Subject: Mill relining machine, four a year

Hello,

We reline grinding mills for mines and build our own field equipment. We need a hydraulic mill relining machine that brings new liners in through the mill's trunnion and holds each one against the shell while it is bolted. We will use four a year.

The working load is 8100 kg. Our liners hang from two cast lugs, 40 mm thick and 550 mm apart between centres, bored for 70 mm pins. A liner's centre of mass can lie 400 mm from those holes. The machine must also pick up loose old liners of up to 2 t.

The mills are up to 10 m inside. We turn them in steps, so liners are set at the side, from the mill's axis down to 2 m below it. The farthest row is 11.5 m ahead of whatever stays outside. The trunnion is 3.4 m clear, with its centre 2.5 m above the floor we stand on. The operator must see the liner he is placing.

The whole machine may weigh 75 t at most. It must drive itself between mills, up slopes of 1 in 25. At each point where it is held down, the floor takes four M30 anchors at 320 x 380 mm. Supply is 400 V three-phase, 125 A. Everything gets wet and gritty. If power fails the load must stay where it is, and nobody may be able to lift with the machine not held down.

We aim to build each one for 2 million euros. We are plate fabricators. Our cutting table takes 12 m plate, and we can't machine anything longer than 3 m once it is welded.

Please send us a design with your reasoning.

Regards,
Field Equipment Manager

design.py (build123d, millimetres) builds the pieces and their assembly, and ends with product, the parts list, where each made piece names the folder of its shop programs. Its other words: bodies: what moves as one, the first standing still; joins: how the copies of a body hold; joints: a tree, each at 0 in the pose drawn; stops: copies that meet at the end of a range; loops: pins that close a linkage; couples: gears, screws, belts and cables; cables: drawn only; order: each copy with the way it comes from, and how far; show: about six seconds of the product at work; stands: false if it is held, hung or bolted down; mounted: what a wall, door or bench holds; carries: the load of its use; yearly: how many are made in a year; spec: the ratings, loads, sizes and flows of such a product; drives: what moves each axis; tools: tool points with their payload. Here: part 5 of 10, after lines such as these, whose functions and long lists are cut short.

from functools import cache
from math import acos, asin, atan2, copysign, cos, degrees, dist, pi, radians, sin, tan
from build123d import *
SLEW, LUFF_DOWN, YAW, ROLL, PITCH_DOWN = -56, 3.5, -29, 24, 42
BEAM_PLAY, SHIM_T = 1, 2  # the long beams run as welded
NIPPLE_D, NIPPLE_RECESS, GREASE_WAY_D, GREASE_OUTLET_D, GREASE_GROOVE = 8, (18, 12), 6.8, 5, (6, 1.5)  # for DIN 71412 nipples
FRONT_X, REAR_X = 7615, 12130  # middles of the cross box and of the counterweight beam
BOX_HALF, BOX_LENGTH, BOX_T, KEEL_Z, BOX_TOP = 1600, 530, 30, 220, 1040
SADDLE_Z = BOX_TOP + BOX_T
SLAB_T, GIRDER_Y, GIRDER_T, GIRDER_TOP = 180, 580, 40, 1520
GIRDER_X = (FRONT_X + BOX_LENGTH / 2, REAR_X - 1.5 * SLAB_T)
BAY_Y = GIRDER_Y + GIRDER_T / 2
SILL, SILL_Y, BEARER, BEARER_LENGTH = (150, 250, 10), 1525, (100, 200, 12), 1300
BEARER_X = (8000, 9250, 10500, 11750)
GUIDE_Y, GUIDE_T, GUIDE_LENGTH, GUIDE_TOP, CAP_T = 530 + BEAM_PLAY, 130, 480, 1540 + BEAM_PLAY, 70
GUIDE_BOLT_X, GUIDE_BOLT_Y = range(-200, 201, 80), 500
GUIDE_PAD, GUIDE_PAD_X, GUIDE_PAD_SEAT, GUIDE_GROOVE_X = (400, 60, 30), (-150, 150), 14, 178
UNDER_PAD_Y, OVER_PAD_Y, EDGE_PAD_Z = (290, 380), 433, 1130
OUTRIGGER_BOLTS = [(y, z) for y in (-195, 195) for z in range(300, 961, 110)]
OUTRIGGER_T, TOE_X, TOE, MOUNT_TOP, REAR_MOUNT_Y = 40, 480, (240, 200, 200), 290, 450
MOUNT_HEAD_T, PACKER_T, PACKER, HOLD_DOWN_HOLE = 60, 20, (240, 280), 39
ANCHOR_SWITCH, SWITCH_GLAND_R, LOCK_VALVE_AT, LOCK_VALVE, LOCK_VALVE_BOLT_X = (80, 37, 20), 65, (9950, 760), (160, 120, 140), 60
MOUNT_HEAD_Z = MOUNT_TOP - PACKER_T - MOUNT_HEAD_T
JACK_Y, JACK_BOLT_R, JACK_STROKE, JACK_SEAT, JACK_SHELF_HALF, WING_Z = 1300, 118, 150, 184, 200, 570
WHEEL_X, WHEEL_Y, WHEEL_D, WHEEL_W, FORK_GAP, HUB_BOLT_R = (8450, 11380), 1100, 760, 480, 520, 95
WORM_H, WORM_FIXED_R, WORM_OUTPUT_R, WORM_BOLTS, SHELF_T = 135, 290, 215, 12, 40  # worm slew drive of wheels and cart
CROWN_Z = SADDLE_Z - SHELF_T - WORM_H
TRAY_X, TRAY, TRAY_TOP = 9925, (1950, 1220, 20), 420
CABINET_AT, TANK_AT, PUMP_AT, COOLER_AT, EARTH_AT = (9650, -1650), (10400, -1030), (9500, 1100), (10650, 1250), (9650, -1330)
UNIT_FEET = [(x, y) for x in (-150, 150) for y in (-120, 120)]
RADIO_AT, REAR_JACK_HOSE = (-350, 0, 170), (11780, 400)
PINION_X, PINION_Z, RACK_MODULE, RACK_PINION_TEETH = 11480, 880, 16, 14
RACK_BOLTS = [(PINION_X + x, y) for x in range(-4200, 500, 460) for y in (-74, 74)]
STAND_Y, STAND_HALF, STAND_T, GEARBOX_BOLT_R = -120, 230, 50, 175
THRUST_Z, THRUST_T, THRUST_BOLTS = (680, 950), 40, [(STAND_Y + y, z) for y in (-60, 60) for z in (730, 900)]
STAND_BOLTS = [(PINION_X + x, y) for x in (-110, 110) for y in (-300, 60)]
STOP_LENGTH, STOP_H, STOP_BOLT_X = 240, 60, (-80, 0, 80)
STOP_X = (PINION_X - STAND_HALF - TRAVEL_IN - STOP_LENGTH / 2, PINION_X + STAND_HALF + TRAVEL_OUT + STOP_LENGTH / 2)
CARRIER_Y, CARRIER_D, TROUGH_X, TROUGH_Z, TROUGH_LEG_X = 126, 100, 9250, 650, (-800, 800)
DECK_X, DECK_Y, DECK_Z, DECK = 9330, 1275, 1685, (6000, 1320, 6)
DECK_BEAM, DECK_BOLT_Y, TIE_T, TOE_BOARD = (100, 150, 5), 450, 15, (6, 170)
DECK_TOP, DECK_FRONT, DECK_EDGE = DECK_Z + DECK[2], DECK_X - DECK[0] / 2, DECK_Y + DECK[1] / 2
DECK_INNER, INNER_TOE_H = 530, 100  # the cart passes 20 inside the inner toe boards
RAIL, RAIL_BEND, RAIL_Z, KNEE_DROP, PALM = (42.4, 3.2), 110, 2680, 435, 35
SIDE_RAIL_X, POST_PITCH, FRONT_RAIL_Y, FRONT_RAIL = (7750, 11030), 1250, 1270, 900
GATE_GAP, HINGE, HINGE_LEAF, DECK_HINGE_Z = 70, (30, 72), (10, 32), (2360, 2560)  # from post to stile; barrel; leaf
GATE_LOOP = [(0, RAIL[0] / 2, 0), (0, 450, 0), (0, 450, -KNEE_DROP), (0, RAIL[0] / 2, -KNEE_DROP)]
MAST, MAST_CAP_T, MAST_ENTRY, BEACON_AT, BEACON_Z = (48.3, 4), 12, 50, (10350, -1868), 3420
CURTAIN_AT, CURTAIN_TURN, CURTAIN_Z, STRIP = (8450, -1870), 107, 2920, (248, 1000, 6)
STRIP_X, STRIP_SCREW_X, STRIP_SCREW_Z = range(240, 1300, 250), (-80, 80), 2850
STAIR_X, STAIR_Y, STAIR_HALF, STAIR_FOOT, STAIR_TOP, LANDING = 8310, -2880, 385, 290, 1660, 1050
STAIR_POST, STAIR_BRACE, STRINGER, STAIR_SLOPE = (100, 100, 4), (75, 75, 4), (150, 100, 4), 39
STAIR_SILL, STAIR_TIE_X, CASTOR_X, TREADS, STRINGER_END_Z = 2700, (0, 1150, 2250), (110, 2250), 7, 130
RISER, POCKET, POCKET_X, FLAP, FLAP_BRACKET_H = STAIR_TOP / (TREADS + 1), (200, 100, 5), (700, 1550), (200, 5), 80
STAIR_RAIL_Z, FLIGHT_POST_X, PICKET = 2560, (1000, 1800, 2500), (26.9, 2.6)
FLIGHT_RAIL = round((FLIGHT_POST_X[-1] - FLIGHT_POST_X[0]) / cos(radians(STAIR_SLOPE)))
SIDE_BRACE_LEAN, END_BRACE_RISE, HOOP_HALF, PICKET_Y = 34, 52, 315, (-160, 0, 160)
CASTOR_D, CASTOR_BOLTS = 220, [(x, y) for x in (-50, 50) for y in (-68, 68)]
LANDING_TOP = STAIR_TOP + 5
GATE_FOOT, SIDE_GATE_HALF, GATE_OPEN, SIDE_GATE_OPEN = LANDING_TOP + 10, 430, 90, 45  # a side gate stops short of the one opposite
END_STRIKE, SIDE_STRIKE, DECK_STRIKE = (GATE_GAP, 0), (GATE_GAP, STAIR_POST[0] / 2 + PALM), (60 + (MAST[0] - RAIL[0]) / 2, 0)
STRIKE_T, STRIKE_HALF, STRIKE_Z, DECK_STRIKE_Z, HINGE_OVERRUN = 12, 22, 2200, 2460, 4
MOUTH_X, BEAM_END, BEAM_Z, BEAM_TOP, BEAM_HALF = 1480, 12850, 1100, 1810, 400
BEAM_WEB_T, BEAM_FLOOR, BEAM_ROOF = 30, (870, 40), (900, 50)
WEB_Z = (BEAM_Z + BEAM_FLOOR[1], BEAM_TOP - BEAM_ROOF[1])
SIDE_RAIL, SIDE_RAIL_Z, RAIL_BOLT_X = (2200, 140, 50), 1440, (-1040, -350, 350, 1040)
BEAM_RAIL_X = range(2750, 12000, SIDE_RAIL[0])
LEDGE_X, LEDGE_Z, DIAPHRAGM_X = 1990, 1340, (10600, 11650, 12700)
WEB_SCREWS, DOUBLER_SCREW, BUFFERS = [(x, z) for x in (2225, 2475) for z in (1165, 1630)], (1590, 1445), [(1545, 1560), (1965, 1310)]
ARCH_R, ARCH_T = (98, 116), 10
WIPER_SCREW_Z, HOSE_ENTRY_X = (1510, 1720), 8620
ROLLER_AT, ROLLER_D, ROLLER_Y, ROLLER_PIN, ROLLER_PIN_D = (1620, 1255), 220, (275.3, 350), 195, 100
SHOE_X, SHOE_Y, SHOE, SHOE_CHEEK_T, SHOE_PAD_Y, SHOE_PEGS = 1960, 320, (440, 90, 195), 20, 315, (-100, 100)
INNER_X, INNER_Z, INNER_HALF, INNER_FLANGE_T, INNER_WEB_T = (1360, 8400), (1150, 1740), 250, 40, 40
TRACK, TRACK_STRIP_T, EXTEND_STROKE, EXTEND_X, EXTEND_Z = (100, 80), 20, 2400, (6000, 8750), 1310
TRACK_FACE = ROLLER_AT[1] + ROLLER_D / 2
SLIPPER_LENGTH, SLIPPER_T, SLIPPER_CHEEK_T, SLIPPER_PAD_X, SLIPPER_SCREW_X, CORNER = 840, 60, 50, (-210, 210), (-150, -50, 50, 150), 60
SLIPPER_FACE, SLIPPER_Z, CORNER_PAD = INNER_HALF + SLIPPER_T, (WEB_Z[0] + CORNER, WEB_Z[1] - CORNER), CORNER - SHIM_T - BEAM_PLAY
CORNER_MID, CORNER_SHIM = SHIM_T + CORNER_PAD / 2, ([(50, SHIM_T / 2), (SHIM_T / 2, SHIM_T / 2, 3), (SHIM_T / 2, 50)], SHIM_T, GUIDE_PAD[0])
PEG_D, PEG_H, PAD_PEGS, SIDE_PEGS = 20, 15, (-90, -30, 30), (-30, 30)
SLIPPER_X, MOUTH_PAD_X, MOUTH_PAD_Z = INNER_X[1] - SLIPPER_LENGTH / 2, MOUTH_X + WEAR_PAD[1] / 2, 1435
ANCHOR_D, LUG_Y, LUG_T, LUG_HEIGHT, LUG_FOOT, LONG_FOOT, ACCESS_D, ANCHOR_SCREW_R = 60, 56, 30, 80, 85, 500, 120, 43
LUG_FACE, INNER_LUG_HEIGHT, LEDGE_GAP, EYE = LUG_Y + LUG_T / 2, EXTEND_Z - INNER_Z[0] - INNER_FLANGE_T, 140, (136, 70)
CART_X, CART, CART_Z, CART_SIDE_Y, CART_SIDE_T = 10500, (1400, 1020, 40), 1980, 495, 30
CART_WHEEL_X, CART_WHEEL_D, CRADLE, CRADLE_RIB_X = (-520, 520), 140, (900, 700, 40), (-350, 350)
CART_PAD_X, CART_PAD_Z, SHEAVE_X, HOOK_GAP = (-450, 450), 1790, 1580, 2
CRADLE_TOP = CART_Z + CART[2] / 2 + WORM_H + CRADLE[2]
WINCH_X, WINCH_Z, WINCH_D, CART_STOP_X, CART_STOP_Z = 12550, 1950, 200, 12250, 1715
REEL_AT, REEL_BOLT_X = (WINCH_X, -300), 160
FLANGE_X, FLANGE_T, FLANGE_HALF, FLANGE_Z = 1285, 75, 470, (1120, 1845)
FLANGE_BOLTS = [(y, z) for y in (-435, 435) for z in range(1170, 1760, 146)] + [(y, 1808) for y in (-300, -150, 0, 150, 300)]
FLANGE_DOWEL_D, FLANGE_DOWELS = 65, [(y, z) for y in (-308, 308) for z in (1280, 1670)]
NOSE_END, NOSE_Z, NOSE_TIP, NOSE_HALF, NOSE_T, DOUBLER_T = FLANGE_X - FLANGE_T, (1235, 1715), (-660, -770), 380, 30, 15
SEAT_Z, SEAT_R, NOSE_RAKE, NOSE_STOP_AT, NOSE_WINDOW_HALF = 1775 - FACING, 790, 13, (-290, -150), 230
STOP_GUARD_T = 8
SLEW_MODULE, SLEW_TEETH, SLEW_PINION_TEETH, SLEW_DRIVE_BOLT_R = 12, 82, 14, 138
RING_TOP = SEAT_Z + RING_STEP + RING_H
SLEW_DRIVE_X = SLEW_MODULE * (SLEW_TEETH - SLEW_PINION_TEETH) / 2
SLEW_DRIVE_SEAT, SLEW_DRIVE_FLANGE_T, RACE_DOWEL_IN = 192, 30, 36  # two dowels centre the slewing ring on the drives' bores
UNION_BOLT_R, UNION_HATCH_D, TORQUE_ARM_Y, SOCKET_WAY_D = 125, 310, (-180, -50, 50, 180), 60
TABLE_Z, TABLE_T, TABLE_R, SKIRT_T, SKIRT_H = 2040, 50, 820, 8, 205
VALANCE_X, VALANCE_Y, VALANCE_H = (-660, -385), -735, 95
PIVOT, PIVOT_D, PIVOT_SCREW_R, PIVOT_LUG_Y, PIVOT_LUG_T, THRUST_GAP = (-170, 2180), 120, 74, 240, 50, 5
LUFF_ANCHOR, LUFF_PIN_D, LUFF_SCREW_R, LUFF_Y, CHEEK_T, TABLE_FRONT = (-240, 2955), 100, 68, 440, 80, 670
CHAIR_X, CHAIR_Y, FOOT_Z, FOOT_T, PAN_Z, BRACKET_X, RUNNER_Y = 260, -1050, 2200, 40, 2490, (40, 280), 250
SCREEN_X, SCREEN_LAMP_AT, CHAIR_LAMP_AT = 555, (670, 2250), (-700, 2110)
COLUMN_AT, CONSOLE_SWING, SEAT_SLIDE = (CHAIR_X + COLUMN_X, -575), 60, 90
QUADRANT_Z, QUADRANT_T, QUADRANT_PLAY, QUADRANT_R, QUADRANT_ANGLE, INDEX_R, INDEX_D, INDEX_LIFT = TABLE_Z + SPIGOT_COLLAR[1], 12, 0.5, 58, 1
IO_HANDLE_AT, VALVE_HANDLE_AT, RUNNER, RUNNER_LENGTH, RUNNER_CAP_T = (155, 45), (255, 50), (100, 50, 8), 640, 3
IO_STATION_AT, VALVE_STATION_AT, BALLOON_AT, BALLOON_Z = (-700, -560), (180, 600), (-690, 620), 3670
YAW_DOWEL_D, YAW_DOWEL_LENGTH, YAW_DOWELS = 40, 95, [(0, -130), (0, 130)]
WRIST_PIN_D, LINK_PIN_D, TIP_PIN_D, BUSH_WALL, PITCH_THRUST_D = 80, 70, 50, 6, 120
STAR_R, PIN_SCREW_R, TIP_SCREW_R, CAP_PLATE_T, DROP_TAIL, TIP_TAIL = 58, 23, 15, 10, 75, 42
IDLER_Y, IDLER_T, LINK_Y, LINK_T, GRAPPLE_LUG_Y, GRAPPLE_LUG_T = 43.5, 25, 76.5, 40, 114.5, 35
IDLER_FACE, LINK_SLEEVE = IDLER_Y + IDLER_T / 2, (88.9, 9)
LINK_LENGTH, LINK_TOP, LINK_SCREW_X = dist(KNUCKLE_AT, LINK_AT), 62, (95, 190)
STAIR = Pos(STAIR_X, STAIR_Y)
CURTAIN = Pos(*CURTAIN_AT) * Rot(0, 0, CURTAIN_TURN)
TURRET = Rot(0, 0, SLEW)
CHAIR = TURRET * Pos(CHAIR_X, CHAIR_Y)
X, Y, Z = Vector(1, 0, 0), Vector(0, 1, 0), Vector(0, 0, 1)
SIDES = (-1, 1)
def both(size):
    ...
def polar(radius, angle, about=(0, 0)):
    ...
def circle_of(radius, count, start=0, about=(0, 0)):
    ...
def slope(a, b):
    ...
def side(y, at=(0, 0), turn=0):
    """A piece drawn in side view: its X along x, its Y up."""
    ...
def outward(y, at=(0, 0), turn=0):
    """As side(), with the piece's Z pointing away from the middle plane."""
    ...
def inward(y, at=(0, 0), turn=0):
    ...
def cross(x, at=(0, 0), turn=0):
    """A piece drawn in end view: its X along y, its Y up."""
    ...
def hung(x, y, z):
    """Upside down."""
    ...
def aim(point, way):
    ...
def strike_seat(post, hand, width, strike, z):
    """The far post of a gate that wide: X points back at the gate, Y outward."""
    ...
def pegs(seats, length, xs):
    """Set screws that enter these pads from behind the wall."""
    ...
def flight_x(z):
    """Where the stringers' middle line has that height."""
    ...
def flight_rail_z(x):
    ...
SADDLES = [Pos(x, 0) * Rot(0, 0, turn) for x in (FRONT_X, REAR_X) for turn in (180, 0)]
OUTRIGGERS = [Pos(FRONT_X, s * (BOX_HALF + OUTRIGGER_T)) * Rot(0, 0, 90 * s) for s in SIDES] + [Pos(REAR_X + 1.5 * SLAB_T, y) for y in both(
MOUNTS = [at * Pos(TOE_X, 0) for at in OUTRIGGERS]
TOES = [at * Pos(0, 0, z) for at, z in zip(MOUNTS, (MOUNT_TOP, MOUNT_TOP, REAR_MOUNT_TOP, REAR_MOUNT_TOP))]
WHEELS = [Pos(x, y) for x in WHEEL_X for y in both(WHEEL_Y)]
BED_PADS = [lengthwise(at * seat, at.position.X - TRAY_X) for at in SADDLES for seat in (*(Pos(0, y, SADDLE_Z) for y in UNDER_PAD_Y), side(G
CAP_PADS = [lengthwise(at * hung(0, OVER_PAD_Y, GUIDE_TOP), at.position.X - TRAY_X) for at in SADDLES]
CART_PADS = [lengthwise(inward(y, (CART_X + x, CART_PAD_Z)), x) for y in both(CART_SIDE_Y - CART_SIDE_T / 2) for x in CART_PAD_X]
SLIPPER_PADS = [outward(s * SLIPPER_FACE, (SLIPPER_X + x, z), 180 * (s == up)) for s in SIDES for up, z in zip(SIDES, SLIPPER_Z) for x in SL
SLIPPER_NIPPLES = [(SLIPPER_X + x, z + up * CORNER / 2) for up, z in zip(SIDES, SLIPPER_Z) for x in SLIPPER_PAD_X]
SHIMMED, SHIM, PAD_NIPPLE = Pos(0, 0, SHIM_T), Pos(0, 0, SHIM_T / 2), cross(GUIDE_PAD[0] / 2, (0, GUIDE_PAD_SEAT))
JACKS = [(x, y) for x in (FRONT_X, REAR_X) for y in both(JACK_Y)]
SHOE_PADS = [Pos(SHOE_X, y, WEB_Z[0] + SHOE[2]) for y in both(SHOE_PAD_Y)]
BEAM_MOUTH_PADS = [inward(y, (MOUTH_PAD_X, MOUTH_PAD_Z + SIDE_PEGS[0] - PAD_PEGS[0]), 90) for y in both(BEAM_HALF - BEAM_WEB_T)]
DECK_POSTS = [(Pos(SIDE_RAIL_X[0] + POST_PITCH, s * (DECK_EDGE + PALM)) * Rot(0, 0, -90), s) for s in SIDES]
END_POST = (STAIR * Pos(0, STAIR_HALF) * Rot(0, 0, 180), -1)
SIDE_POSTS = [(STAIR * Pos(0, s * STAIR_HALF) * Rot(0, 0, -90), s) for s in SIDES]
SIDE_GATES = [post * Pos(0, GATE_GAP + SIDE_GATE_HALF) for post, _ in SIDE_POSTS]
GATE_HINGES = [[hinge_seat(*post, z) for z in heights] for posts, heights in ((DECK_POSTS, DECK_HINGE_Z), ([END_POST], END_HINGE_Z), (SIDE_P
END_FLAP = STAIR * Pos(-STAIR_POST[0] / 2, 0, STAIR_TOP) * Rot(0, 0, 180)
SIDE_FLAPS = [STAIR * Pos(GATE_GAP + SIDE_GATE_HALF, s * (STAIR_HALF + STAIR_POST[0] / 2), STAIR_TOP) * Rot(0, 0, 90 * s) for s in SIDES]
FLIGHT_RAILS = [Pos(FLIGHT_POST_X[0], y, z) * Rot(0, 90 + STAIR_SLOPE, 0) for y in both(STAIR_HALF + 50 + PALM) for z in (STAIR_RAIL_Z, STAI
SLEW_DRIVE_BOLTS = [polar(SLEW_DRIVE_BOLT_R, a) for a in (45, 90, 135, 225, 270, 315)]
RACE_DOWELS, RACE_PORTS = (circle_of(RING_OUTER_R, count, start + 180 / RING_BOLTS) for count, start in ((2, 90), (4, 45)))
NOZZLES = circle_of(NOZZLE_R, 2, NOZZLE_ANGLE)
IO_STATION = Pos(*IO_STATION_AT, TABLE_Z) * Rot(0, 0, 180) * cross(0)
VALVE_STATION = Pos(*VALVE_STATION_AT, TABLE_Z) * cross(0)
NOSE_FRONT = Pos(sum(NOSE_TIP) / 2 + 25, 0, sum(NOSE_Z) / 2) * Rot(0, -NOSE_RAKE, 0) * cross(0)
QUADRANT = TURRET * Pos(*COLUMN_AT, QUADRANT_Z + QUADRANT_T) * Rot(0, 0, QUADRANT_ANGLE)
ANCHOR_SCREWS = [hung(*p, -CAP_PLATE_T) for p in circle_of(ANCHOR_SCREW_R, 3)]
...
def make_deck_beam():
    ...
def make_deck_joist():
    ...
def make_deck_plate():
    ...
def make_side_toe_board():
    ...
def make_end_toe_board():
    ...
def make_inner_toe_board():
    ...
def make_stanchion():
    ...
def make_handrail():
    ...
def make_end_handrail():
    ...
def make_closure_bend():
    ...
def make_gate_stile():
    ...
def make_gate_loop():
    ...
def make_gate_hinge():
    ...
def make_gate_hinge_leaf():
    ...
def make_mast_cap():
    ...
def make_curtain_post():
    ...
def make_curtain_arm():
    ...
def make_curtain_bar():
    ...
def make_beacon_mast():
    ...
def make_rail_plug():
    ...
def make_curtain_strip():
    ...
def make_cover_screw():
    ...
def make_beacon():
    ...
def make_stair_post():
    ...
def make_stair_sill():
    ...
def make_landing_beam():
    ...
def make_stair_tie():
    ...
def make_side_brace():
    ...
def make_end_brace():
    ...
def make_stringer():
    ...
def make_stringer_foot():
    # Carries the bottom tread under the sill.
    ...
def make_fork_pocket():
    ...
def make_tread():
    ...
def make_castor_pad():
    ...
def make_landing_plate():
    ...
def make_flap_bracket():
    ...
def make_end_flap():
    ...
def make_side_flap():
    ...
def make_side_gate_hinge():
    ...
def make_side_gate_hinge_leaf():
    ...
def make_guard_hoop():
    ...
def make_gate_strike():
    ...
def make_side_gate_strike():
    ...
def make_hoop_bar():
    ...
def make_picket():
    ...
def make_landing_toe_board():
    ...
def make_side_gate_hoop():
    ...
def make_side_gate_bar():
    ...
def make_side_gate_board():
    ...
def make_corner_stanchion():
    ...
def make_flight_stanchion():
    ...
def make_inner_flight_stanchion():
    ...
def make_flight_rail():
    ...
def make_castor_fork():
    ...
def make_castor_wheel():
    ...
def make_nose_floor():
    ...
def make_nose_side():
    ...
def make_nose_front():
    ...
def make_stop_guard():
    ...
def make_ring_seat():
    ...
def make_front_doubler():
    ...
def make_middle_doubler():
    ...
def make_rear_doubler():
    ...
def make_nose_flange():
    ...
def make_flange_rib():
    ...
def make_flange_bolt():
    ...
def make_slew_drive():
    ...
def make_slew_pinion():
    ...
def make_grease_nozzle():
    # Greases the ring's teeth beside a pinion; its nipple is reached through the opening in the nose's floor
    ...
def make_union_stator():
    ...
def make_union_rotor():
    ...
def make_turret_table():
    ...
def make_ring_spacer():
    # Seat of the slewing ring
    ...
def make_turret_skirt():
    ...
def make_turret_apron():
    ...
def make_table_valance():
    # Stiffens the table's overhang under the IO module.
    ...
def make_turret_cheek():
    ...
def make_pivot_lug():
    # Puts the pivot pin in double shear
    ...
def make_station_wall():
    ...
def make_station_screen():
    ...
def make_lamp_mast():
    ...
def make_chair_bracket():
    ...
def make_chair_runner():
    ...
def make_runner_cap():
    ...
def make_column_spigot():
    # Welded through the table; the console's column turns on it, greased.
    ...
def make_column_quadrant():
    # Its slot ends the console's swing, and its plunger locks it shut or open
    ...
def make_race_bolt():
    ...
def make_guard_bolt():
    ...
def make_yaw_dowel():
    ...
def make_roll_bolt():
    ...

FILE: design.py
@cache
def make_star_cap():
    with BuildPart() as part:
        plate(contour(*[(*polar(STAR_R, a), 18) if a % 90 == 0 else (*polar(82, a), -30) for a in range(0, 360, 45)]), CAP_PLATE_T)
        drill(11, *STAR_SCREWS)
        drill(NIPPLE_RECESS[0], (0, 0))
    return part.part


@cache
def make_link_pin():
    # Flush with the lugs, which pass between the yoke's sides.
    half = GRAPPLE_LUG_Y + GRAPPLE_LUG_T / 2
    seat = half - NIPPLE_RECESS[1]
    with BuildPart() as part:
        add(plain_pin(LINK_PIN_D, 2 * half))
        for s in SIDES:
            bore(*NIPPLE_RECESS, Z * -s, (0, 0, s * half))
            grease_way((0, 0, s * seat), Z * -s, seat - LINK_Y)
        bore(13, LINK_PIN_D / 2 - 30, Y, *[(0, 30, z) for z in both(GRAPPLE_LUG_Y)])  # seats of the set screws
    return part.part


@cache
def make_link_sleeve():
    # Keeps the links apart on their pin.
    with BuildPart() as part:
        pipe(LINK_SLEEVE, 2 * LINK_Y - LINK_T)
    return part.part


@cache
def make_link_cover():
    with BuildPart() as part:
        plate(panel((40, 215), both(LINK_Y + LINK_T / 2), 5), 4)
        drill(9, *[(x, y) for x in LINK_SCREW_X for y in both(LINK_Y)])
    return part.part


# ---------------------------------------------------------------- Assembly
if __name__ == "__main__":
    assembly = Compound(children=[
        Pos(0, 0, KEEL_Z - BOX_T / 2) * make_keel_plate(),  # Keel plate-1
        Pos(FRONT_X, 0, KEEL_Z - BOX_T / 2) * make_box_floor(),  # Box floor-1
        *[cross(FRONT_X + x) * make_box_web() for x in both((BOX_LENGTH - BOX_T) / 2)],  # Box web
        *[side(s * y, (FRONT_X, BOX_TOP)) * make_box_rib() for s in SIDES for y in (sum(UNDER_PAD_Y) / 2, GUIDE_Y)],  # Box rib
        *[side(y, (FRONT_X, 0)) * make_box_end() for y in both(BOX_HALF + OUTRIGGER_T / 2)],  # Box end
        *[side(y) * make_girder() for y in both(GIRDER_Y)],  # Girder
        *[cross(REAR_X + x) * make_counterweight_beam() for x in (-SLAB_T, 0)],  # Counterweight beam
        cross(REAR_X + SLAB_T) * make_tail_beam(),  # Tail beam-1
        *[side(middle + y, (x, 0)) * make_jack_cheek() for x, middle in JACKS[2:] for y in both(JACK_BOLT_R)],  # Jack cheek
        *[Pos(*at, KEEL_Z - BOX_T / 2) * make_jack_shelf() for at in JACKS[2:]],  # Jack shelf
        *[at * Pos(0, 0, BOX_TOP + BOX_T / 2) * make_saddle() for at in SADDLES],  # Saddle
        *[at * side(GUIDE_Y) * make_guide_block() for at in SADDLES],  # Guide block
        *[at * Pos(0, 0, SADDLE_Z - SHELF_T / 2) * make_wheel_shelf() for at in WHEELS],  # Wheel shelf
        *[cross((FRONT_X + REAR_X) / 2, (y, SADDLE_Z + SILL[1] / 2)) * make_sill() for y in both(SILL_Y)],  # Sill
        *[side(y, (x, GIRDER_TOP - BEARER[1] / 2)) * make_deck_bearer() for y in both(BAY_Y + BEARER_LENGTH / 2) for x in BEARER_X],  # Deck bearer
        Pos(TRAY_X, 0, TRAY_TOP - TRAY[2] / 2) * make_tray(),  # Tray-1
        Pos(TRAY_X, 0, TRAY_TOP - TRAY[2] / 2) * make_pump_tray(),  # Pump tray-1
        *[Pos(TRAY_X + x, s * BAY_Y, TRAY_TOP) * Rot(0, 0, 90 * s) * side(0) * make_tray_gusset() for s in SIDES for x in both(TRAY[0] / 2 - 30)],  # Tray gusset
        *[cross(TROUGH_X + x, (CARRIER_Y, 0)) * make_trough_leg() for x in TROUGH_LEG_X],  # Trough leg
        cross(TROUGH_X, (CARRIER_Y, TROUGH_Z)) * make_carrier_trough(),  # Carrier trough-1
        *[at * cross(OUTRIGGER_T / 2) * make_outrigger_flange() for at in OUTRIGGERS],  # Outrigger flange
        *[at * side(y) * make_outrigger_gusset() for at in OUTRIGGERS[:2] for y in both((TOE[1] + OUTRIGGER_T) / 2)],  # Outrigger gusset
        *[at * side(y) * make_rear_gusset() for at in OUTRIGGERS[2:] for y in both((TOE[1] + OUTRIGGER_T) / 2)],  # Rear gusset
        *[at * Pos(0, 0, TOE[2] / 2) * make_outrigger_toe() for at in TOES],  # Outrigger toe
        *[at * cross(OUTRIGGER_T, p) * make_outrigger_bolt() for at in OUTRIGGERS for p in OUTRIGGER_BOLTS],  # Outrigger bolt
        *[Pos(*at, KEEL_Z - BOX_T) * Rot(0, 90, 0) * make_jack_barrel() for at in JACKS],  # Jack barrel
        *[Pos(*at, KEEL_Z - BOX_T) * Rot(0, 90, 0) * make_jack_rod() for at in JACKS],  # Jack rod
        *[hung(*p, KEEL_Z - BOX_T - 25) * make_slipper_screw() for at in JACKS for p in circle_of(JACK_BOLT_R, 4, 45, at)],  # Slipper screw
        *[at * Pos(0, 0, CROWN_Z - SHELF_T / 2) * make_fork_crown() for at in WHEELS],  # Fork crown
        *[at * side(y) * make_fork_leg() for at in WHEELS for y in both((FORK_GAP + BOX_T) / 2)],  # Fork leg
        *[at * hung(0, 0, SADDLE_Z - SHELF_T) * make_worm_drive_housing() for at in WHEELS],  # Worm drive housing
        *[at * hung(0, 0, SADDLE_Z - SHELF_T) * make_worm_drive_ring() for at in WHEELS],  # Worm drive ring
        *[at * hung(*p, CROWN_Z - SHELF_T) * make_worm_drive_bolt() for at in WHEELS for p in circle_of(WORM_OUTPUT_R, WORM_BOLTS)],  # Worm drive bolt

        *[at * side(0, (0, WHEEL_D / 2)) * make_wheel_motor() for at in WHEELS],  # Wheel motor
        *[at * side(0, (0, WHEEL_D / 2)) * make_wheel() for at in WHEELS],  # Wheel
        *[at * outward(y, p) * make_roll_bolt() for at in WHEELS for y in both(FORK_GAP / 2 + BOX_T) for p in circle_of(HUB_BOLT_R, 4, 45, (0, WHEEL_D / 2))],  # Roll bolt
        *[at * Pos(*p, SADDLE_Z) * make_worm_drive_bolt() for at in WHEELS for p in circle_of(WORM_FIXED_R, WORM_BOLTS, 15)],  # Worm drive bolt
        *[at * Pos(0, 0, BOX_T / 2) * make_mount_foot() for at in MOUNTS],  # Mount foot
        *[at * Pos(0, 0, (MOUNT_HEAD_Z + BOX_T) / 2) * make_mount_column() for at in MOUNTS[:2]],  # Mount column
        *[at * Pos(0, 0, MOUNT_HEAD_Z + MOUNT_HEAD_T / 2) * make_mount_head() for at in MOUNTS[:2]],  # Mount head
        *[at * Pos(0, 0, BOX_T + MOUNT_HEAD_T / 2) * make_mount_head() for at in MOUNTS[2:]],  # Mount head
        *[at * Pos(0, 0, -PACKER_T / 2) * make_mount_packer() for at in TOES],  # Mount packer
        *[at * Pos(0, 0, TOE[2]) * make_hold_down_bolt() for at in TOES[:2]],  # Hold down bolt
        *[at * Pos(0, 0, TOE[2]) * make_anchor_switch() for at in TOES[2:]],  # Anchor switch
        *[at * Pos(0, 0, TOE[2] + ANCHOR_SWITCH[2]) * make_hold_down_bolt() for at in TOES[2:]],  # Hold down bolt
        Pos(*CABINET_AT, TRAY_TOP) * make_cabinet(),  # Cabinet-1
        Pos(*CABINET_AT, TRAY_TOP) * make_supply_inlet(),  # Supply inlet-1
        Pos(*CABINET_AT, TRAY_TOP) * make_cabinet_door(),  # Cabinet door-1
        Pos(*CABINET_AT, TRAY_TOP) * make_motor_starter(),  # Motor starter-1
        Pos(*CABINET_AT, TRAY_TOP) * make_power_supply(),  # Power supply-1
        Pos(*CABINET_AT, TRAY_TOP) * make_safety_relay(),  # Safety relay-1
        Pos(*CABINET_AT, TRAY_TOP) * make_controller(),  # Controller-1
        Pos(*CABINET_AT, TRAY_TOP) * aim(RADIO_AT, -X) * make_radio_control(),  # Radio control-1
        Pos(*TANK_AT, TRAY_TOP) * make_tank(),  # Tank-1
        Pos(*PUMP_AT, TRAY_TOP) * make_pump_set(),  # Pump set-1
        Pos(*COOLER_AT, TRAY_TOP) * make_oil_cooler(),  # Oil cooler-1
        Pos(*LOCK_VALVE_AT, TRAY_TOP) * make_crane_lock_valve(),  # Crane lock valve-1
        *[hung(at[0] + x, at[1] + y, TRAY_TOP - TRAY[2]) * make_unit_bolt() for at in (CABINET_AT, TANK_AT, PUMP_AT, COOLER_AT) for x, y in UNIT_FEET],  # Unit bolt
        Pos(*EARTH_AT, TRAY_TOP) * make_earth_stud(),  # Earth stud-1
        Pos(0, 0, KEEL_Z + BOX_T / 2) * make_stand_foot(),  # Stand foot-1
        side(STAND_Y, (PINION_X, 0)) * make_stand_upright(),  # Stand upright-1
        cross(GIRDER_X[1] - THRUST_T / 2) * make_stand_back(),  # Stand back-1
        *[cross(PINION_X + x, (STAND_Y + STAND_T / 2, KEEL_Z + BOX_T)) * make_stand_gusset() for x in both(170)],  # Stand gusset
        side(STAND_Y - STAND_T / 2, (PINION_X, PINION_Z)) * make_beam_gearbox(),  # Beam gearbox-1
        side(0, (PINION_X, PINION_Z), 90) * make_beam_pinion(),  # Beam pinion-1
        *[outward(STAND_Y - STAND_T / 2 - 30, p) * make_gearbox_bolt() for p in circle_of(GEARBOX_BOLT_R, 12, 15, (PINION_X, PINION_Z))],  # Gearbox bolt
        *[aim((GIRDER_X[1] - THRUST_T, *p), -X) * make_outrigger_bolt() for p in THRUST_BOLTS],  # Outrigger bolt
        *[Pos(*p, KEEL_Z + BOX_T) * make_roll_bolt() for p in STAND_BOLTS],  # Roll bolt
        *[at * SHIM * make_guide_shim() for at in BED_PADS],  # Guide shim
        *[at * SHIMMED * make_guide_pad() for at in BED_PADS],  # Guide pad
        *[at * Pos(x, 0, GUIDE_PAD_SEAT) * make_guide_pad_screw() for at in BED_PADS for x in GUIDE_PAD_X],  # Guide pad screw
        *[at * PAD_NIPPLE * make_grease_nipple() for at in BED_PADS],  # Grease nipple
        Pos(0, 0, BEAM_Z + BEAM_FLOOR[1] / 2) * make_beam_floor(),  # Beam floor-1
        *[side(y, (EXTEND_X[1], EXTEND_Z), 90) * make_beam_lug() for y in both(LUG_Y)],  # Beam lug
        *[cross(x) * make_diaphragm() for x in DIAPHRAGM_X],  # Diaphragm
        *[side(y) * make_beam_web() for y in both(BEAM_HALF - BEAM_WEB_T / 2)],  # Beam web
        Pos(0, 0, BEAM_TOP - BEAM_ROOF[1] / 2) * make_beam_roof(),  # Beam roof-1
        *[side(y) * make_mouth_doubler() for y in both(BEAM_HALF + SIDE_RAIL[2] / 2)],  # Mouth doubler
        *[side(y, ROLLER_AT) * make_roller_arch() for y in both(BEAM_HALF + SIDE_RAIL[2] + ARCH_T / 2)],  # Roller arch
        *[outward(y, p) * make_buffer() for y in both(BEAM_HALF + SIDE_RAIL[2]) for p in BUFFERS],  # Buffer
        *[outward(y, DOUBLER_SCREW) * make_guard_bolt() for y in both(BEAM_HALF + SIDE_RAIL[2])],  # Guard bolt
        *[outward(y, p) * make_guard_bolt() for y in both(BEAM_HALF) for p in WEB_SCREWS],  # Guard bolt
        *[Pos(0, y, LEDGE_Z + 15) * make_ledge() for y in both(BEAM_HALF + 30)],  # Ledge
        *[Pos(0, y, LEDGE_Z + 15) * make_tail_ledge() for y in both(BEAM_HALF + 30)],  # Tail ledge
        *[outward(y, p) * make_grease_nipple() for y in both(BEAM_HALF) for p in SLIPPER_NIPPLES],  # Grease nipple
        *[side(y, (x, SIDE_RAIL_Z)) * Rot(0, 90, 0) * make_side_rail() for y in both(BEAM_HALF + SIDE_RAIL[2] / 2) for x in BEAM_RAIL_X],  # Side rail
        *[outward(y, (at + x, SIDE_RAIL_Z)) * make_worm_drive_bolt() for y in both(BEAM_HALF + SIDE_RAIL[2]) for at in BEAM_RAIL_X for x in RAIL_BOLT_X],  # Worm drive bolt
        side(0, (PINION_X, 0)) * make_rack(),  # Rack-1
        *[hung(*p, BEAM_Z - 20) * make_slipper_screw() for p in RACK_BOLTS],  # Slipper screw
        *[side(STAND_Y, (x, BEAM_Z), 180) * make_stop_block() for x in STOP_X],  # Stop block
        *[hung(at + x, STAND_Y, BEAM_Z - STOP_H) * make_race_bolt() for at in STOP_X for x in STOP_BOLT_X],  # Race bolt
        Pos(0, 0, INNER_Z[0] + INNER_FLANGE_T / 2) * make_inner_flange(),  # Inner flange-1
        *[side(y, (EXTEND_X[0], EXTEND_Z), 90) * make_inner_lug() for y in both(LUG_Y)],  # Inner lug
        *[side(y) * make_inner_web() for y in both(INNER_HALF - INNER_WEB_T / 2)],  # Inner web
        *[cross(SLIPPER_X + x) * make_inner_tail() for x in SLIPPER_PAD_X],  # Inner tail
        Pos(0, 0, INNER_Z[1] - INNER_FLANGE_T / 2) * make_inner_flange(),  # Inner flange-2
        *[outward(y, (SLIPPER_X, sum(SLIPPER_Z) / 2)) * make_slipper() for y in both(INNER_HALF + SLIPPER_T / 2)],  # Slipper
        *[side(y, (SLIPPER_X, 0)) * make_slipper_cheek() for y in both(SLIPPER_FACE + SLIPPER_CHEEK_T / 2)],  # Slipper cheek
        *[Pos(0, y, TRACK_FACE + TRACK_STRIP_T + TRACK[1] / 2) * make_track() for y in both(INNER_HALF + TRACK[0] / 2)],  # Track
        *[Pos(0, y, TRACK_FACE + TRACK_STRIP_T / 2) * make_track_strip() for y in both(INNER_HALF + TRACK[0] / 2)],  # Track strip
        cross(FLANGE_X + FLANGE_T / 2) * make_beam_flange(),  # Beam flange-1
        *[cross(FLANGE_X, p) * make_flange_dowel() for p in FLANGE_DOWELS],  # Flange dowel
        side(0, (EXTEND_X[1], EXTEND_Z), 180) * make_beam_cylinder(),  # Beam cylinder-1
        side(0, (EXTEND_X[0], EXTEND_Z), 180) * make_beam_cylinder_rod(),  # Beam cylinder rod-1
        inward(LUG_FACE, (EXTEND_X[0], EXTEND_Z), 90) * make_anchor_pin(),  # Anchor pin-1
        *[inward(LUG_FACE, (EXTEND_X[0], EXTEND_Z), 90) * at * make_wiper_screw() for at in ANCHOR_SCREWS],  # Wiper screw
        *[at * cross(0) * make_slipper_shim() for at in SLIPPER_PADS],  # Slipper shim
        *[at * Pos(0, CORNER_MID, SHIM_T) * make_slipper_pad() for at in SLIPPER_PADS],  # Slipper pad
        *[at * Pos(x, CORNER_MID, CORNER / 2) * make_slipper_screw() for at in SLIPPER_PADS for x in SLIPPER_SCREW_X],  # Slipper screw
        inward(LUG_FACE, (EXTEND_X[1], EXTEND_Z), 90) * make_anchor_pin(),  # Anchor pin-2
        *[inward(LUG_FACE, (EXTEND_X[1], EXTEND_Z), 90) * at * make_wiper_screw() for at in ANCHOR_SCREWS],  # Wiper screw
        *[Pos(SHOE_X, 0) * Rot(0, 0, turn) * side(SHOE_Y, (0, WEB_Z[0])) * make_shoe_block() for turn in (180, 0)],  # Shoe block
        *[side(y, ROLLER_AT) * make_shoe_cheek() for y in both(SHOE_Y - (SHOE[1] + SHOE_CHEEK_T) / 2)],  # Shoe cheek
        *[at * SHIM * make_guide_shim() for at in SHOE_PADS],  # Guide shim
        *[at * SHIMMED * make_guide_pad() for at in SHOE_PADS],  # Guide pad
        *[at * Pos(x, 0, GUIDE_PAD_SEAT) * make_guide_pad_screw() for at in SHOE_PADS for x in GUIDE_PAD_X],  # Guide pad screw
        *[inward(y, ROLLER_AT) * make_mouth_roller() for y in both(ROLLER_Y[1])],  # Mouth roller
        *[inward(y, ROLLER_AT) * make_roller_bush() for y in both(ROLLER_Y[1])],  # Roller bush
        *[outward(y, ROLLER_AT) * make_roller_pin() for y in both(BEAM_HALF + SIDE_RAIL[2] - ROLLER_PIN / 2)],  # Roller pin
        *[at * Pos(0, 0, CAP_PLATE_T / 2) * make_drop_cap() for at in ROLLER_CAPS],  # Drop cap
        *[at * Pos(*p, CAP_PLATE_T) * make_cap_screw() for at in ROLLER_CAPS for p in DROP_SCREWS],  # Cap screw
        *[at * Pos(0, 0, CAP_PLATE_T) * make_button_nipple() for at in ROLLER_CAPS],  # Button nipple
        *[at * SHIM * make_wear_shim() for at in BEAM_MOUTH_PADS],  # Wear shim
        *[at * SHIMMED * make_wear_pad() for at in BEAM_MOUTH_PADS],  # Wear pad
        *[at * make_long_peg() for at in pegs(BEAM_MOUTH_PADS, 55, PAD_PEGS[:2]) + pegs([Pos(SHOE_X, y, WEB_Z[0]) for y in both(SHOE_Y)], 55, SHOE_PEGS)],  # Long peg
        *[Pos(MOUTH_X - 5, 0) * Rot(0, 0, turn) * cross(0) * make_beam_wiper() for turn in (180, 0)],  # Beam wiper
        *[aim((MOUTH_X - 10, y, z), -X) * make_wiper_screw() for y in both(BEAM_HALF + SIDE_RAIL[2] / 2) for z in WIPER_SCREW_Z],  # Wiper screw
        Pos(CART_X, 0, CART_Z) * make_cart_bed(),  # Cart bed-1
        *[side(y, (CART_X, 0)) * make_cart_side() for y in both(CART_SIDE_Y)],  # Cart side
        *[cross(CART_X, (y, WEB_Z[1] - 20 - HOOK_GAP)) * make_cart_hook() for y in both(CART_SIDE_Y - CART_SIDE_T / 2 - 30)],  # Cart hook
        *[inward(y, (CART_X + x, BEAM_TOP + CART_WHEEL_D / 2)) * make_cart_wheel() for y in both(CART_SIDE_Y - CART_SIDE_T / 2) for x in CART_WHEEL_X],  # Cart wheel
        *[outward(y, (CART_X + x, BEAM_TOP + CART_WHEEL_D / 2)) * make_cart_wheel_nut() for y in both(CART_SIDE_Y + CART_SIDE_T / 2) for x in CART_WHEEL_X],  # Cart wheel nut
        *[at * SHIM * make_guide_shim() for at in CART_PADS],  # Guide shim
        *[at * SHIMMED * make_guide_pad() for at in CART_PADS],  # Guide pad
        *[at * Pos(x, 0, GUIDE_PAD_SEAT) * make_guide_pad_screw() for at in CART_PADS for x in GUIDE_PAD_X],  # Guide pad screw
        *[at * PAD_NIPPLE * make_grease_nipple() for at in CART_PADS],  # Grease nipple
        Pos(CART_X, 0, CART_Z + CART[2] / 2) * make_worm_drive_housing(),  # Worm drive housing-5
        Pos(CART_X, 0, CART_Z + CART[2] / 2) * make_worm_drive_ring(),  # Worm drive ring-5
        *[hung(*p, CART_Z - CART[2] / 2) * make_worm_drive_bolt() for p in circle_of(WORM_FIXED_R, WORM_BOLTS, 15, (CART_X, 0))],  # Worm drive bolt
        Pos(CART_X, 0, CRADLE_TOP - CRADLE[2] / 2) * make_cradle_plate(),  # Cradle plate-1
        *[cross(CART_X + x, (0, CRADLE_TOP)) * make_cradle_rib() for x in CRADLE_RIB_X],  # Cradle rib
        *[Pos(*p, CRADLE_TOP) * make_worm_drive_bolt() for p in circle_of(WORM_OUTPUT_R, WORM_BOLTS, 0, (CART_X, 0))],  # Worm drive bolt
        *[outward(y, (CART_STOP_X, CART_STOP_Z)) * Rot(90, 0, 0) * make_stop_block() for y in both(BEAM_HALF)],  # Stop block
        *[outward(y, (CART_STOP_X + x, CART_STOP_Z)) * make_race_bolt() for y in both(BEAM_HALF + STOP_H) for x in STOP_BOLT_X],  # Race bolt
        Pos(WINCH_X, 0, BEAM_TOP) * make_winch(),  # Winch-1
        side(0, (WINCH_X, WINCH_Z)) * make_winch_drum(),  # Winch drum-1
        *[Pos(WINCH_X + x, y, BEAM_TOP + 20) * make_unit_bolt() for x, y in UNIT_FEET],  # Unit bolt
        Pos(*REEL_AT, BEAM_TOP) * make_hose_reel(),  # Hose reel-1
        *[Pos(REEL_AT[0] + x, REEL_AT[1], BEAM_TOP + 20) * make_unit_bolt() for x in both(REEL_BOLT_X)],  # Unit bolt
        Pos(SHEAVE_X, 0, BEAM_TOP) * make_return_sheave(),  # Return sheave-1
        *[at * Pos(0, 0, GUIDE_TOP + CAP_T / 2) * make_guide_cap() for at in SADDLES],  # Guide cap
        *[at * SHIM * make_guide_shim() for at in CAP_PADS],  # Guide shim
        *[at * SHIMMED * make_guide_pad() for at in CAP_PADS],  # Guide pad
        *[at * Pos(x, 0, GUIDE_PAD_SEAT) * make_guide_pad_screw() for at in CAP_PADS for x in GUIDE_PAD_X],  # Guide pad screw
        *[at * PAD_NIPPLE * make_grease_nipple() for at in CAP_PADS],  # Grease nipple
        *[at * Pos(x, GUIDE_BOLT_Y, GUIDE_TOP + CAP_T) * make_guide_bolt() for at in SADDLES for x in GUIDE_BOLT_X],  # Guide bolt
        *[Pos(x, y, GIRDER_TOP + TIE_T / 2) * make_deck_tie() for y in both(BAY_Y + BEARER_LENGTH / 2) for x in BEARER_X],  # Deck tie
        *[cross(DECK_X, (middle + y, DECK_Z - DECK_BEAM[1] / 2)) * make_deck_beam() for middle in both(DECK_Y) for y in both((DECK[1] - DECK_BEAM[0]) / 2)],  # Deck beam
        *[side(y, (DECK_X + x, DECK_Z - DECK_BEAM[1] / 2)) * make_deck_joist() for y in both(DECK_Y) for x in range(-2950, 3000, 1180)],  # Deck joist
        *[Pos(DECK_X, 0, DECK_Z + DECK[2] / 2) * Rot(turn, 0, 0) * make_deck_plate() for turn in (180, 0)],  # Deck plate
        *[side(y, (x, DECK_TOP)) * make_side_toe_board() for y in both(DECK_EDGE - 10) for x in SIDE_RAIL_X],  # Side toe board
        *[cross(DECK_X + x, (y, DECK_TOP)) * make_end_toe_board() for y in both(DECK_Y) for x in both(DECK[0] / 2 - 10)],  # End toe board
        *[side(y, (DECK_X, DECK_TOP)) * make_inner_toe_board() for y in both(DECK_INNER + TOE_BOARD[0] / 2)],  # Inner toe board
        *[Pos(middle + x, s * (DECK_EDGE + PALM), RAIL_Z) * Rot(0, 0, 90 + 90 * s) * make_stanchion() for s in SIDES for middle in SIDE_RAIL_X for x in (-POST_PITCH, 0, POST_PITCH)],  # Stanchion
        *[Pos(DECK_X + s * (DECK[0] / 2 + PALM), middle + y, RAIL_Z) * Rot(0, 0, 90 * s) * make_stanchion() for middle in both(FRONT_RAIL_Y) for s in SIDES for y in both(FRONT_RAIL / 2)],  # Stanchion
        *[cross(x - POST_PITCH, (y, z)) * make_handrail() for y in both(DECK_EDGE + PALM) for x in SIDE_RAIL_X for z in (RAIL_Z, RAIL_Z - KNEE_DROP)],  # Handrail
        *[side(y + FRONT_RAIL / 2, (DECK_X + x, z)) * make_end_handrail() for y in both(FRONT_RAIL_Y) for x in both(DECK[0] / 2 + PALM) for z in (RAIL_Z, RAIL_Z - KNEE_DROP)],  # End handrail
        *[Pos(DECK_FRONT - PALM, middle + s * FRONT_RAIL / 2, RAIL_Z) * Rot(0, 0, 90 * s) * make_closure_bend() for middle in both(FRONT_RAIL_Y) for s in SIDES],  # Closure bend
        *[Pos(x - POST_PITCH, y, RAIL_Z) * Rot(0, 0, 180) * make_closure_bend() for y in both(DECK_EDGE + PALM) for x in SIDE_RAIL_X],  # Closure bend
        Pos(*CURTAIN_AT, DECK_TOP + MAST_CAP_T / 2) * make_mast_cap(),  # Mast cap-1
        CURTAIN * Pos(0, 0, DECK_TOP + MAST_CAP_T) * make_curtain_post(),  # Curtain post-1
        CURTAIN * cross(0, (0, CURTAIN_Z)) * make_curtain_arm(),  # Curtain arm-1
        CURTAIN * side(0) * make_curtain_bar(),  # Curtain bar-1
        Pos(*BEACON_AT, DECK_TOP + MAST_CAP_T / 2) * make_mast_cap(),  # Mast cap-2
        Pos(*BEACON_AT, DECK_TOP + MAST_CAP_T) * make_beacon_mast(),  # Beacon mast-1
        Pos(*BEACON_AT, BEACON_Z - MAST_CAP_T / 2) * make_mast_cap(),  # Mast cap-3
        *[aim((x + POST_PITCH, y, z), X) * make_rail_plug() for y in both(DECK_EDGE + PALM) for x in SIDE_RAIL_X for z in (RAIL_Z, RAIL_Z - KNEE_DROP)],  # Rail plug
        *[outward(middle + y, (DECK_X + DECK[0] / 2 + PALM, z)) * Rot(180 * (middle * y < 0), 0, 0) * make_rail_plug() for middle in both(FRONT_RAIL_Y) for y in both(FRONT_RAIL / 2) for z in (RAIL_Z, RAIL_Z - KNEE_DROP)],  # Rail plug
        *[Pos(x, middle + y, GIRDER_TOP + TIE_T) * make_unit_bolt() for middle in both(BAY_Y + BEARER_LENGTH / 2) for x in BEARER_X for y in both(DECK_BOLT_Y)],  # Unit bolt
        *[CURTAIN * side(5 + STRIP[2] / 2, (x, STRIP_SCREW_Z)) * make_curtain_strip() for x in STRIP_X],  # Curtain strip
        *[CURTAIN * outward(5 + STRIP[2], (at + x, STRIP_SCREW_Z)) * make_cover_screw() for at in STRIP_X for x in STRIP_SCREW_X],  # Cover screw
        Pos(*BEACON_AT, BEACON_Z) * make_beacon(),  # Beacon-1
        *[post * Pos(0, GATE_GAP, RAIL_Z - KNEE_DROP - RAIL[0]) * make_gate_stile() for post, _ in DECK_POSTS],  # Gate stile
        *[post * Pos(0, GATE_GAP, RAIL_Z) * make_gate_loop() for post, _ in DECK_POSTS],  # Gate loop
        *[strike_seat(*post, GATE_LOOP[1][1], DECK_STRIKE, DECK_STRIKE_Z) * make_gate_strike() for post in DECK_POSTS],  # Gate strike
        *[at * make_gate_hinge() for gate in GATE_HINGES[:3] for at in gate],  # Gate hinge
        *[at * make_gate_hinge_leaf() for gate in GATE_HINGES[:3] for at in gate],  # Gate hinge leaf
        *[STAIR * Pos(0, y, (STAIR_FOOT + STAIR_TOP) / 2) * make_stair_post() for y in both(STAIR_HALF)],  # Stair post
        *[STAIR * cross(50 + STAIR_SILL / 2, (y, STAIR_FOOT + 50)) * make_stair_sill() for y in both(STAIR_HALF)],  # Stair sill
        *[STAIR * cross((50 + LANDING) / 2, (y, STAIR_TOP - 50)) * make_landing_beam() for y in both(STAIR_HALF)],  # Landing beam
        *[STAIR * side(0, p) * make_stair_tie() for p in [(x, STAIR_FOOT + 50) for x in STAIR_TIE_X] + [(x, STAIR_TOP - 50) for x in (0, LANDING - 60)]],  # Stair tie
        *[STAIR * Pos(570, y, (STAIR_FOOT + STAIR_TOP) / 2) * Rot(0, SIDE_BRACE_LEAN, 0) * make_side_brace() for y in both(STAIR_HALF)],  # Side brace
        STAIR * Pos(0, 0, 900) * Rot(0, 0, -90) * Rot(0, 90 - END_BRACE_RISE, 0) * make_end_brace(),  # End brace-1
        *[STAIR * Pos(flight_x((STAIR_FOOT + STAIR_TOP) / 2), y, (STAIR_FOOT + STAIR_TOP) / 2) * Rot(0, STAIR_SLOPE - 90, 0) * make_stringer() for y in both(STAIR_HALF)],  # Stringer
        *[STAIR * Pos(flight_x((STAIR_FOOT + STRINGER_END_Z) / 2), y, (STAIR_FOOT + STRINGER_END_Z) / 2) * Rot(0, STAIR_SLOPE - 90, 0) * make_stringer_foot() for y in both(STAIR_HALF)],  # Stringer foot
        *[STAIR * side(0, (x, STAIR_FOOT - POCKET[1] / 2)) * make_fork_pocket() for x in POCKET_X],  # Fork pocket
        *[STAIR * side(0, (flight_x(STAIR_TOP - RISER * k - 20), STAIR_TOP - RISER * k)) * make_tread() for k in range(TREADS, 0, -1)],  # Tread
        *[STAIR * Pos(x, y, STAIR_FOOT - 6) * make_castor_pad() for x in CASTOR_X for y in both(STAIR_HALF)],  # Castor pad
        STAIR * Pos(0, 0, (STAIR_TOP + LANDING_TOP) / 2) * make_landing_plate(),  # Landing plate-1
        *[at * side(y) * make_flap_bracket() for at in (END_FLAP, *SIDE_FLAPS) for y in both(HOOP_HALF - 50)],  # Flap bracket
        END_FLAP * Pos(0, 0, FLAP[1] / 2) * make_end_flap(),  # End flap-1
        *[at * Pos(0, 0, FLAP[1] / 2) * make_side_flap() for at in SIDE_FLAPS],  # Side flap
        *[at * make_side_gate_hinge() for gate in GATE_HINGES[3:] for at in gate],  # Side gate hinge
        *[at * make_side_gate_hinge_leaf() for gate in GATE_HINGES[3:] for at in gate],  # Side gate hinge leaf

        STAIR * make_guard_hoop(),  # Guard hoop-1
        STAIR * side(HOOP_HALF - RAIL[0] / 2, (0, STAIR_RAIL_Z - KNEE_DROP)) * make_hoop_bar(),  # Hoop bar-1
        *[at * Pos(0, y * half / HOOP_HALF, GATE_FOOT + TOE_BOARD[1]) * make_picket() for at, half in zip((STAIR, *SIDE_GATES), (HOOP_HALF, SIDE_GATE_HALF, SIDE_GATE_HALF)) for y in PICKET_Y],  # Picket
        STAIR * cross(0, (0, GATE_FOOT)) * make_landing_toe_board(),  # Landing toe board-1
        *[at * make_side_gate_hoop() for at in SIDE_GATES],  # Side gate hoop
        *[at * side(SIDE_GATE_HALF - RAIL[0] / 2, (0, STAIR_RAIL_Z - KNEE_DROP)) * make_side_gate_bar() for at in SIDE_GATES],  # Side gate bar
        *[at * cross(0, (0, GATE_FOOT)) * make_side_gate_board() for at in SIDE_GATES],  # Side gate board
        *[STAIR * Pos(0, y, STAIR_RAIL_Z) * make_corner_stanchion() for y in both(STAIR_HALF)],  # Corner stanchion
        *[STAIR * Pos(x, -STAIR_HALF - 50 - PALM, flight_rail_z(x)) * make_flight_stanchion() for x in FLIGHT_POST_X],  # Flight stanchion
        *[STAIR * Pos(x, STAIR_HALF + 50 + PALM, flight_rail_z(x)) * Rot(0, 0, 180) * make_inner_flight_stanchion() for x in FLIGHT_POST_X],  # Inner flight stanchion
        strike_seat(*END_POST, 2 * HOOP_HALF, END_STRIKE, STRIKE_Z) * make_gate_strike(),  # Gate strike-3
        *[strike_seat(*post, 2 * SIDE_GATE_HALF, SIDE_STRIKE, STRIKE_Z) * make_side_gate_strike() for post in SIDE_POSTS],  # Side gate strike
        *[STAIR * at * make_flight_rail() for at in FLIGHT_RAILS],  # Flight rail
        *[STAIR * at * end * make_rail_plug() for at in FLIGHT_RAILS for end in (hung(0, 0, 0), Pos(0, 0, FLIGHT_RAIL))],  # Rail plug
        *[STAIR * Pos(x, y, STAIR_FOOT - 12) * make_castor_fork() for x in CASTOR_X for y in both(STAIR_HALF)],  # Castor fork
        *[STAIR * side(y, (x - 45, CASTOR_D / 2)) * make_castor_wheel() for x in CASTOR_X for y in both(STAIR_HALF)],  # Castor wheel
        *[STAIR * hung(x + p[0], y + p[1], STAIR_FOOT - 20) * make_guard_bolt() for x in CASTOR_X for y in both(STAIR_HALF) for p in CASTOR_BOLTS],  # Guard bolt
        Pos(0, 0, NOSE_Z[0] - NOSE_T / 2) * make_nose_floor(),  # Nose floor-1
        *[side(y) * make_nose_side() for y in both(NOSE_HALF - NOSE_T / 2)],  # Nose side
        NOSE_FRONT * make_nose_front(),  # Nose front-1
        NOSE_FRONT * Pos(NOSE_T - NOSE_HALF + STOP_GUARD_T, NOSE_STOP_AT[1], -10) * Rot(0, 90, 0) * make_stop_guard(),  # Stop guard-1
        Pos(0, 0, (NOSE_Z[1] + SEAT_Z) / 2) * make_ring_seat(),  # Ring seat-1
        *[side(y) * make_front_doubler() for y in both(NOSE_HALF + DOUBLER_T / 2)],  # Front doubler
        *[side(y) * make_middle_doubler() for y in both(NOSE_HALF + DOUBLER_T / 2)],  # Middle doubler
        *[side(y) * make_rear_doubler() for y in both(NOSE_HALF + DOUBLER_T / 2)],  # Rear doubler
        cross(FLANGE_X - FLANGE_T / 2) * make_nose_flange(),  # Nose flange-1
        *[side(y, (NOSE_END, SEAT_Z)) * make_flange_rib() for y in range(-375, 400, 150)],  # Flange rib
        *[aim((NOSE_END, *p), -X) * make_flange_bolt() for p in FLANGE_BOLTS],  # Flange bolt
        *[Pos(x, 0, NOSE_Z[1]) * make_slew_drive() for x in both(SLEW_DRIVE_X)],  # Slew drive
        *[Pos(x, 0, NOSE_Z[1]) * Rot(0, 0, SLEW * SLEW_TEETH / SLEW_PINION_TEETH) * make_slew_pinion() for x in both(SLEW_DRIVE_X)],  # Slew pinion
        *[hung(at + x, y, NOSE_Z[1] - SLEW_DRIVE_FLANGE_T) * make_slipper_screw() for at in both(SLEW_DRIVE_X) for x, y in SLEW_DRIVE_BOLTS],  # Slipper screw
        *[Pos(*p, SEAT_Z + RACE_DOWEL_IN - YAW_DOWEL_LENGTH / 2) * make_yaw_dowel() for p in RACE_DOWELS],  # Yaw dowel
        *[Pos(*p, NOSE_Z[1]) * Rot(0, 0, slope((0, 0), p)) * make_grease_nozzle() for p in NOZZLES],  # Grease nozzle
        Pos(0, 0, SEAT_Z) * make_union_stator(),  # Union stator-1
        TURRET * Pos(0, 0, SEAT_Z) * make_union_rotor(),  # Union rotor-1
        *[Pos(*p, SEAT_Z + 20) * make_unit_bolt() for p in circle_of(UNION_BOLT_R, 4, 45)],  # Unit bolt
        *[hung(LOCK_VALVE_AT[0] + x, LOCK_VALVE_AT[1], TRAY_TOP - TRAY[2]) * make_unit_bolt() for x in both(LOCK_VALVE_BOLT_X)],  # Unit bolt
        TURRET * Pos(0, 0, TABLE_Z - TABLE_T / 2) * make_turret_table(),  # Turret table-1
        TURRET * Pos(0, 0, RING_TOP) * make_ring_spacer(),  # Ring spacer-1
        TURRET * Pos(0, 0, TABLE_Z - TABLE_T - SKIRT_H / 2) * make_turret_skirt(),  # Turret skirt-1
        TURRET * Pos(0, 0, TABLE_Z - TABLE_T - SKIRT_T / 2) * make_turret_apron(),  # Turret apron-1
        TURRET * side(VALANCE_Y, (0, TABLE_Z - TABLE_T)) * make_table_valance(),  # Table valance-1
        *[TURRET * side(y) * make_turret_cheek() for y in both(LUFF_Y)],  # Turret cheek
        *[TURRET * side(y, PIVOT) * make_pivot_lug() for y in both(PIVOT_LUG_Y)],  # Pivot lug
        *[TURRET * at * make_station_wall() for at in (IO_STATION, VALVE_STATION)],  # Station wall
        TURRET * cross(SCREEN_X) * make_station_screen(),  # Station screen-1
        TURRET * Pos(*BALLOON_AT, TABLE_Z) * make_lamp_mast(),  # Lamp mast-1
        TURRET * Pos(*BALLOON_AT, BALLOON_Z - MAST_CAP_T / 2) * make_mast_cap(),  # Mast cap-4
        *[TURRET * cross(x) * make_chair_bracket() for x in BRACKET_X],  # Chair bracket
        *[CHAIR * cross(60, (y, FOOT_Z - 25)) * make_chair_runner() for y in both(RUNNER_Y)],  # Chair runner
        *[CHAIR * cross(60 + x, (y, FOOT_Z - 25)) * make_runner_cap() for x in both((RUNNER_LENGTH + RUNNER_CAP_T) / 2) for y in both(RUNNER_Y)],  # Runner cap
        TURRET * Pos(*COLUMN_AT, TABLE_Z) * make_column_spigot(),  # Column spigot-1
        QUADRANT * Pos(0, 0, -QUADRANT_T / 2) * make_column_quadrant(),  # Column quadrant-1
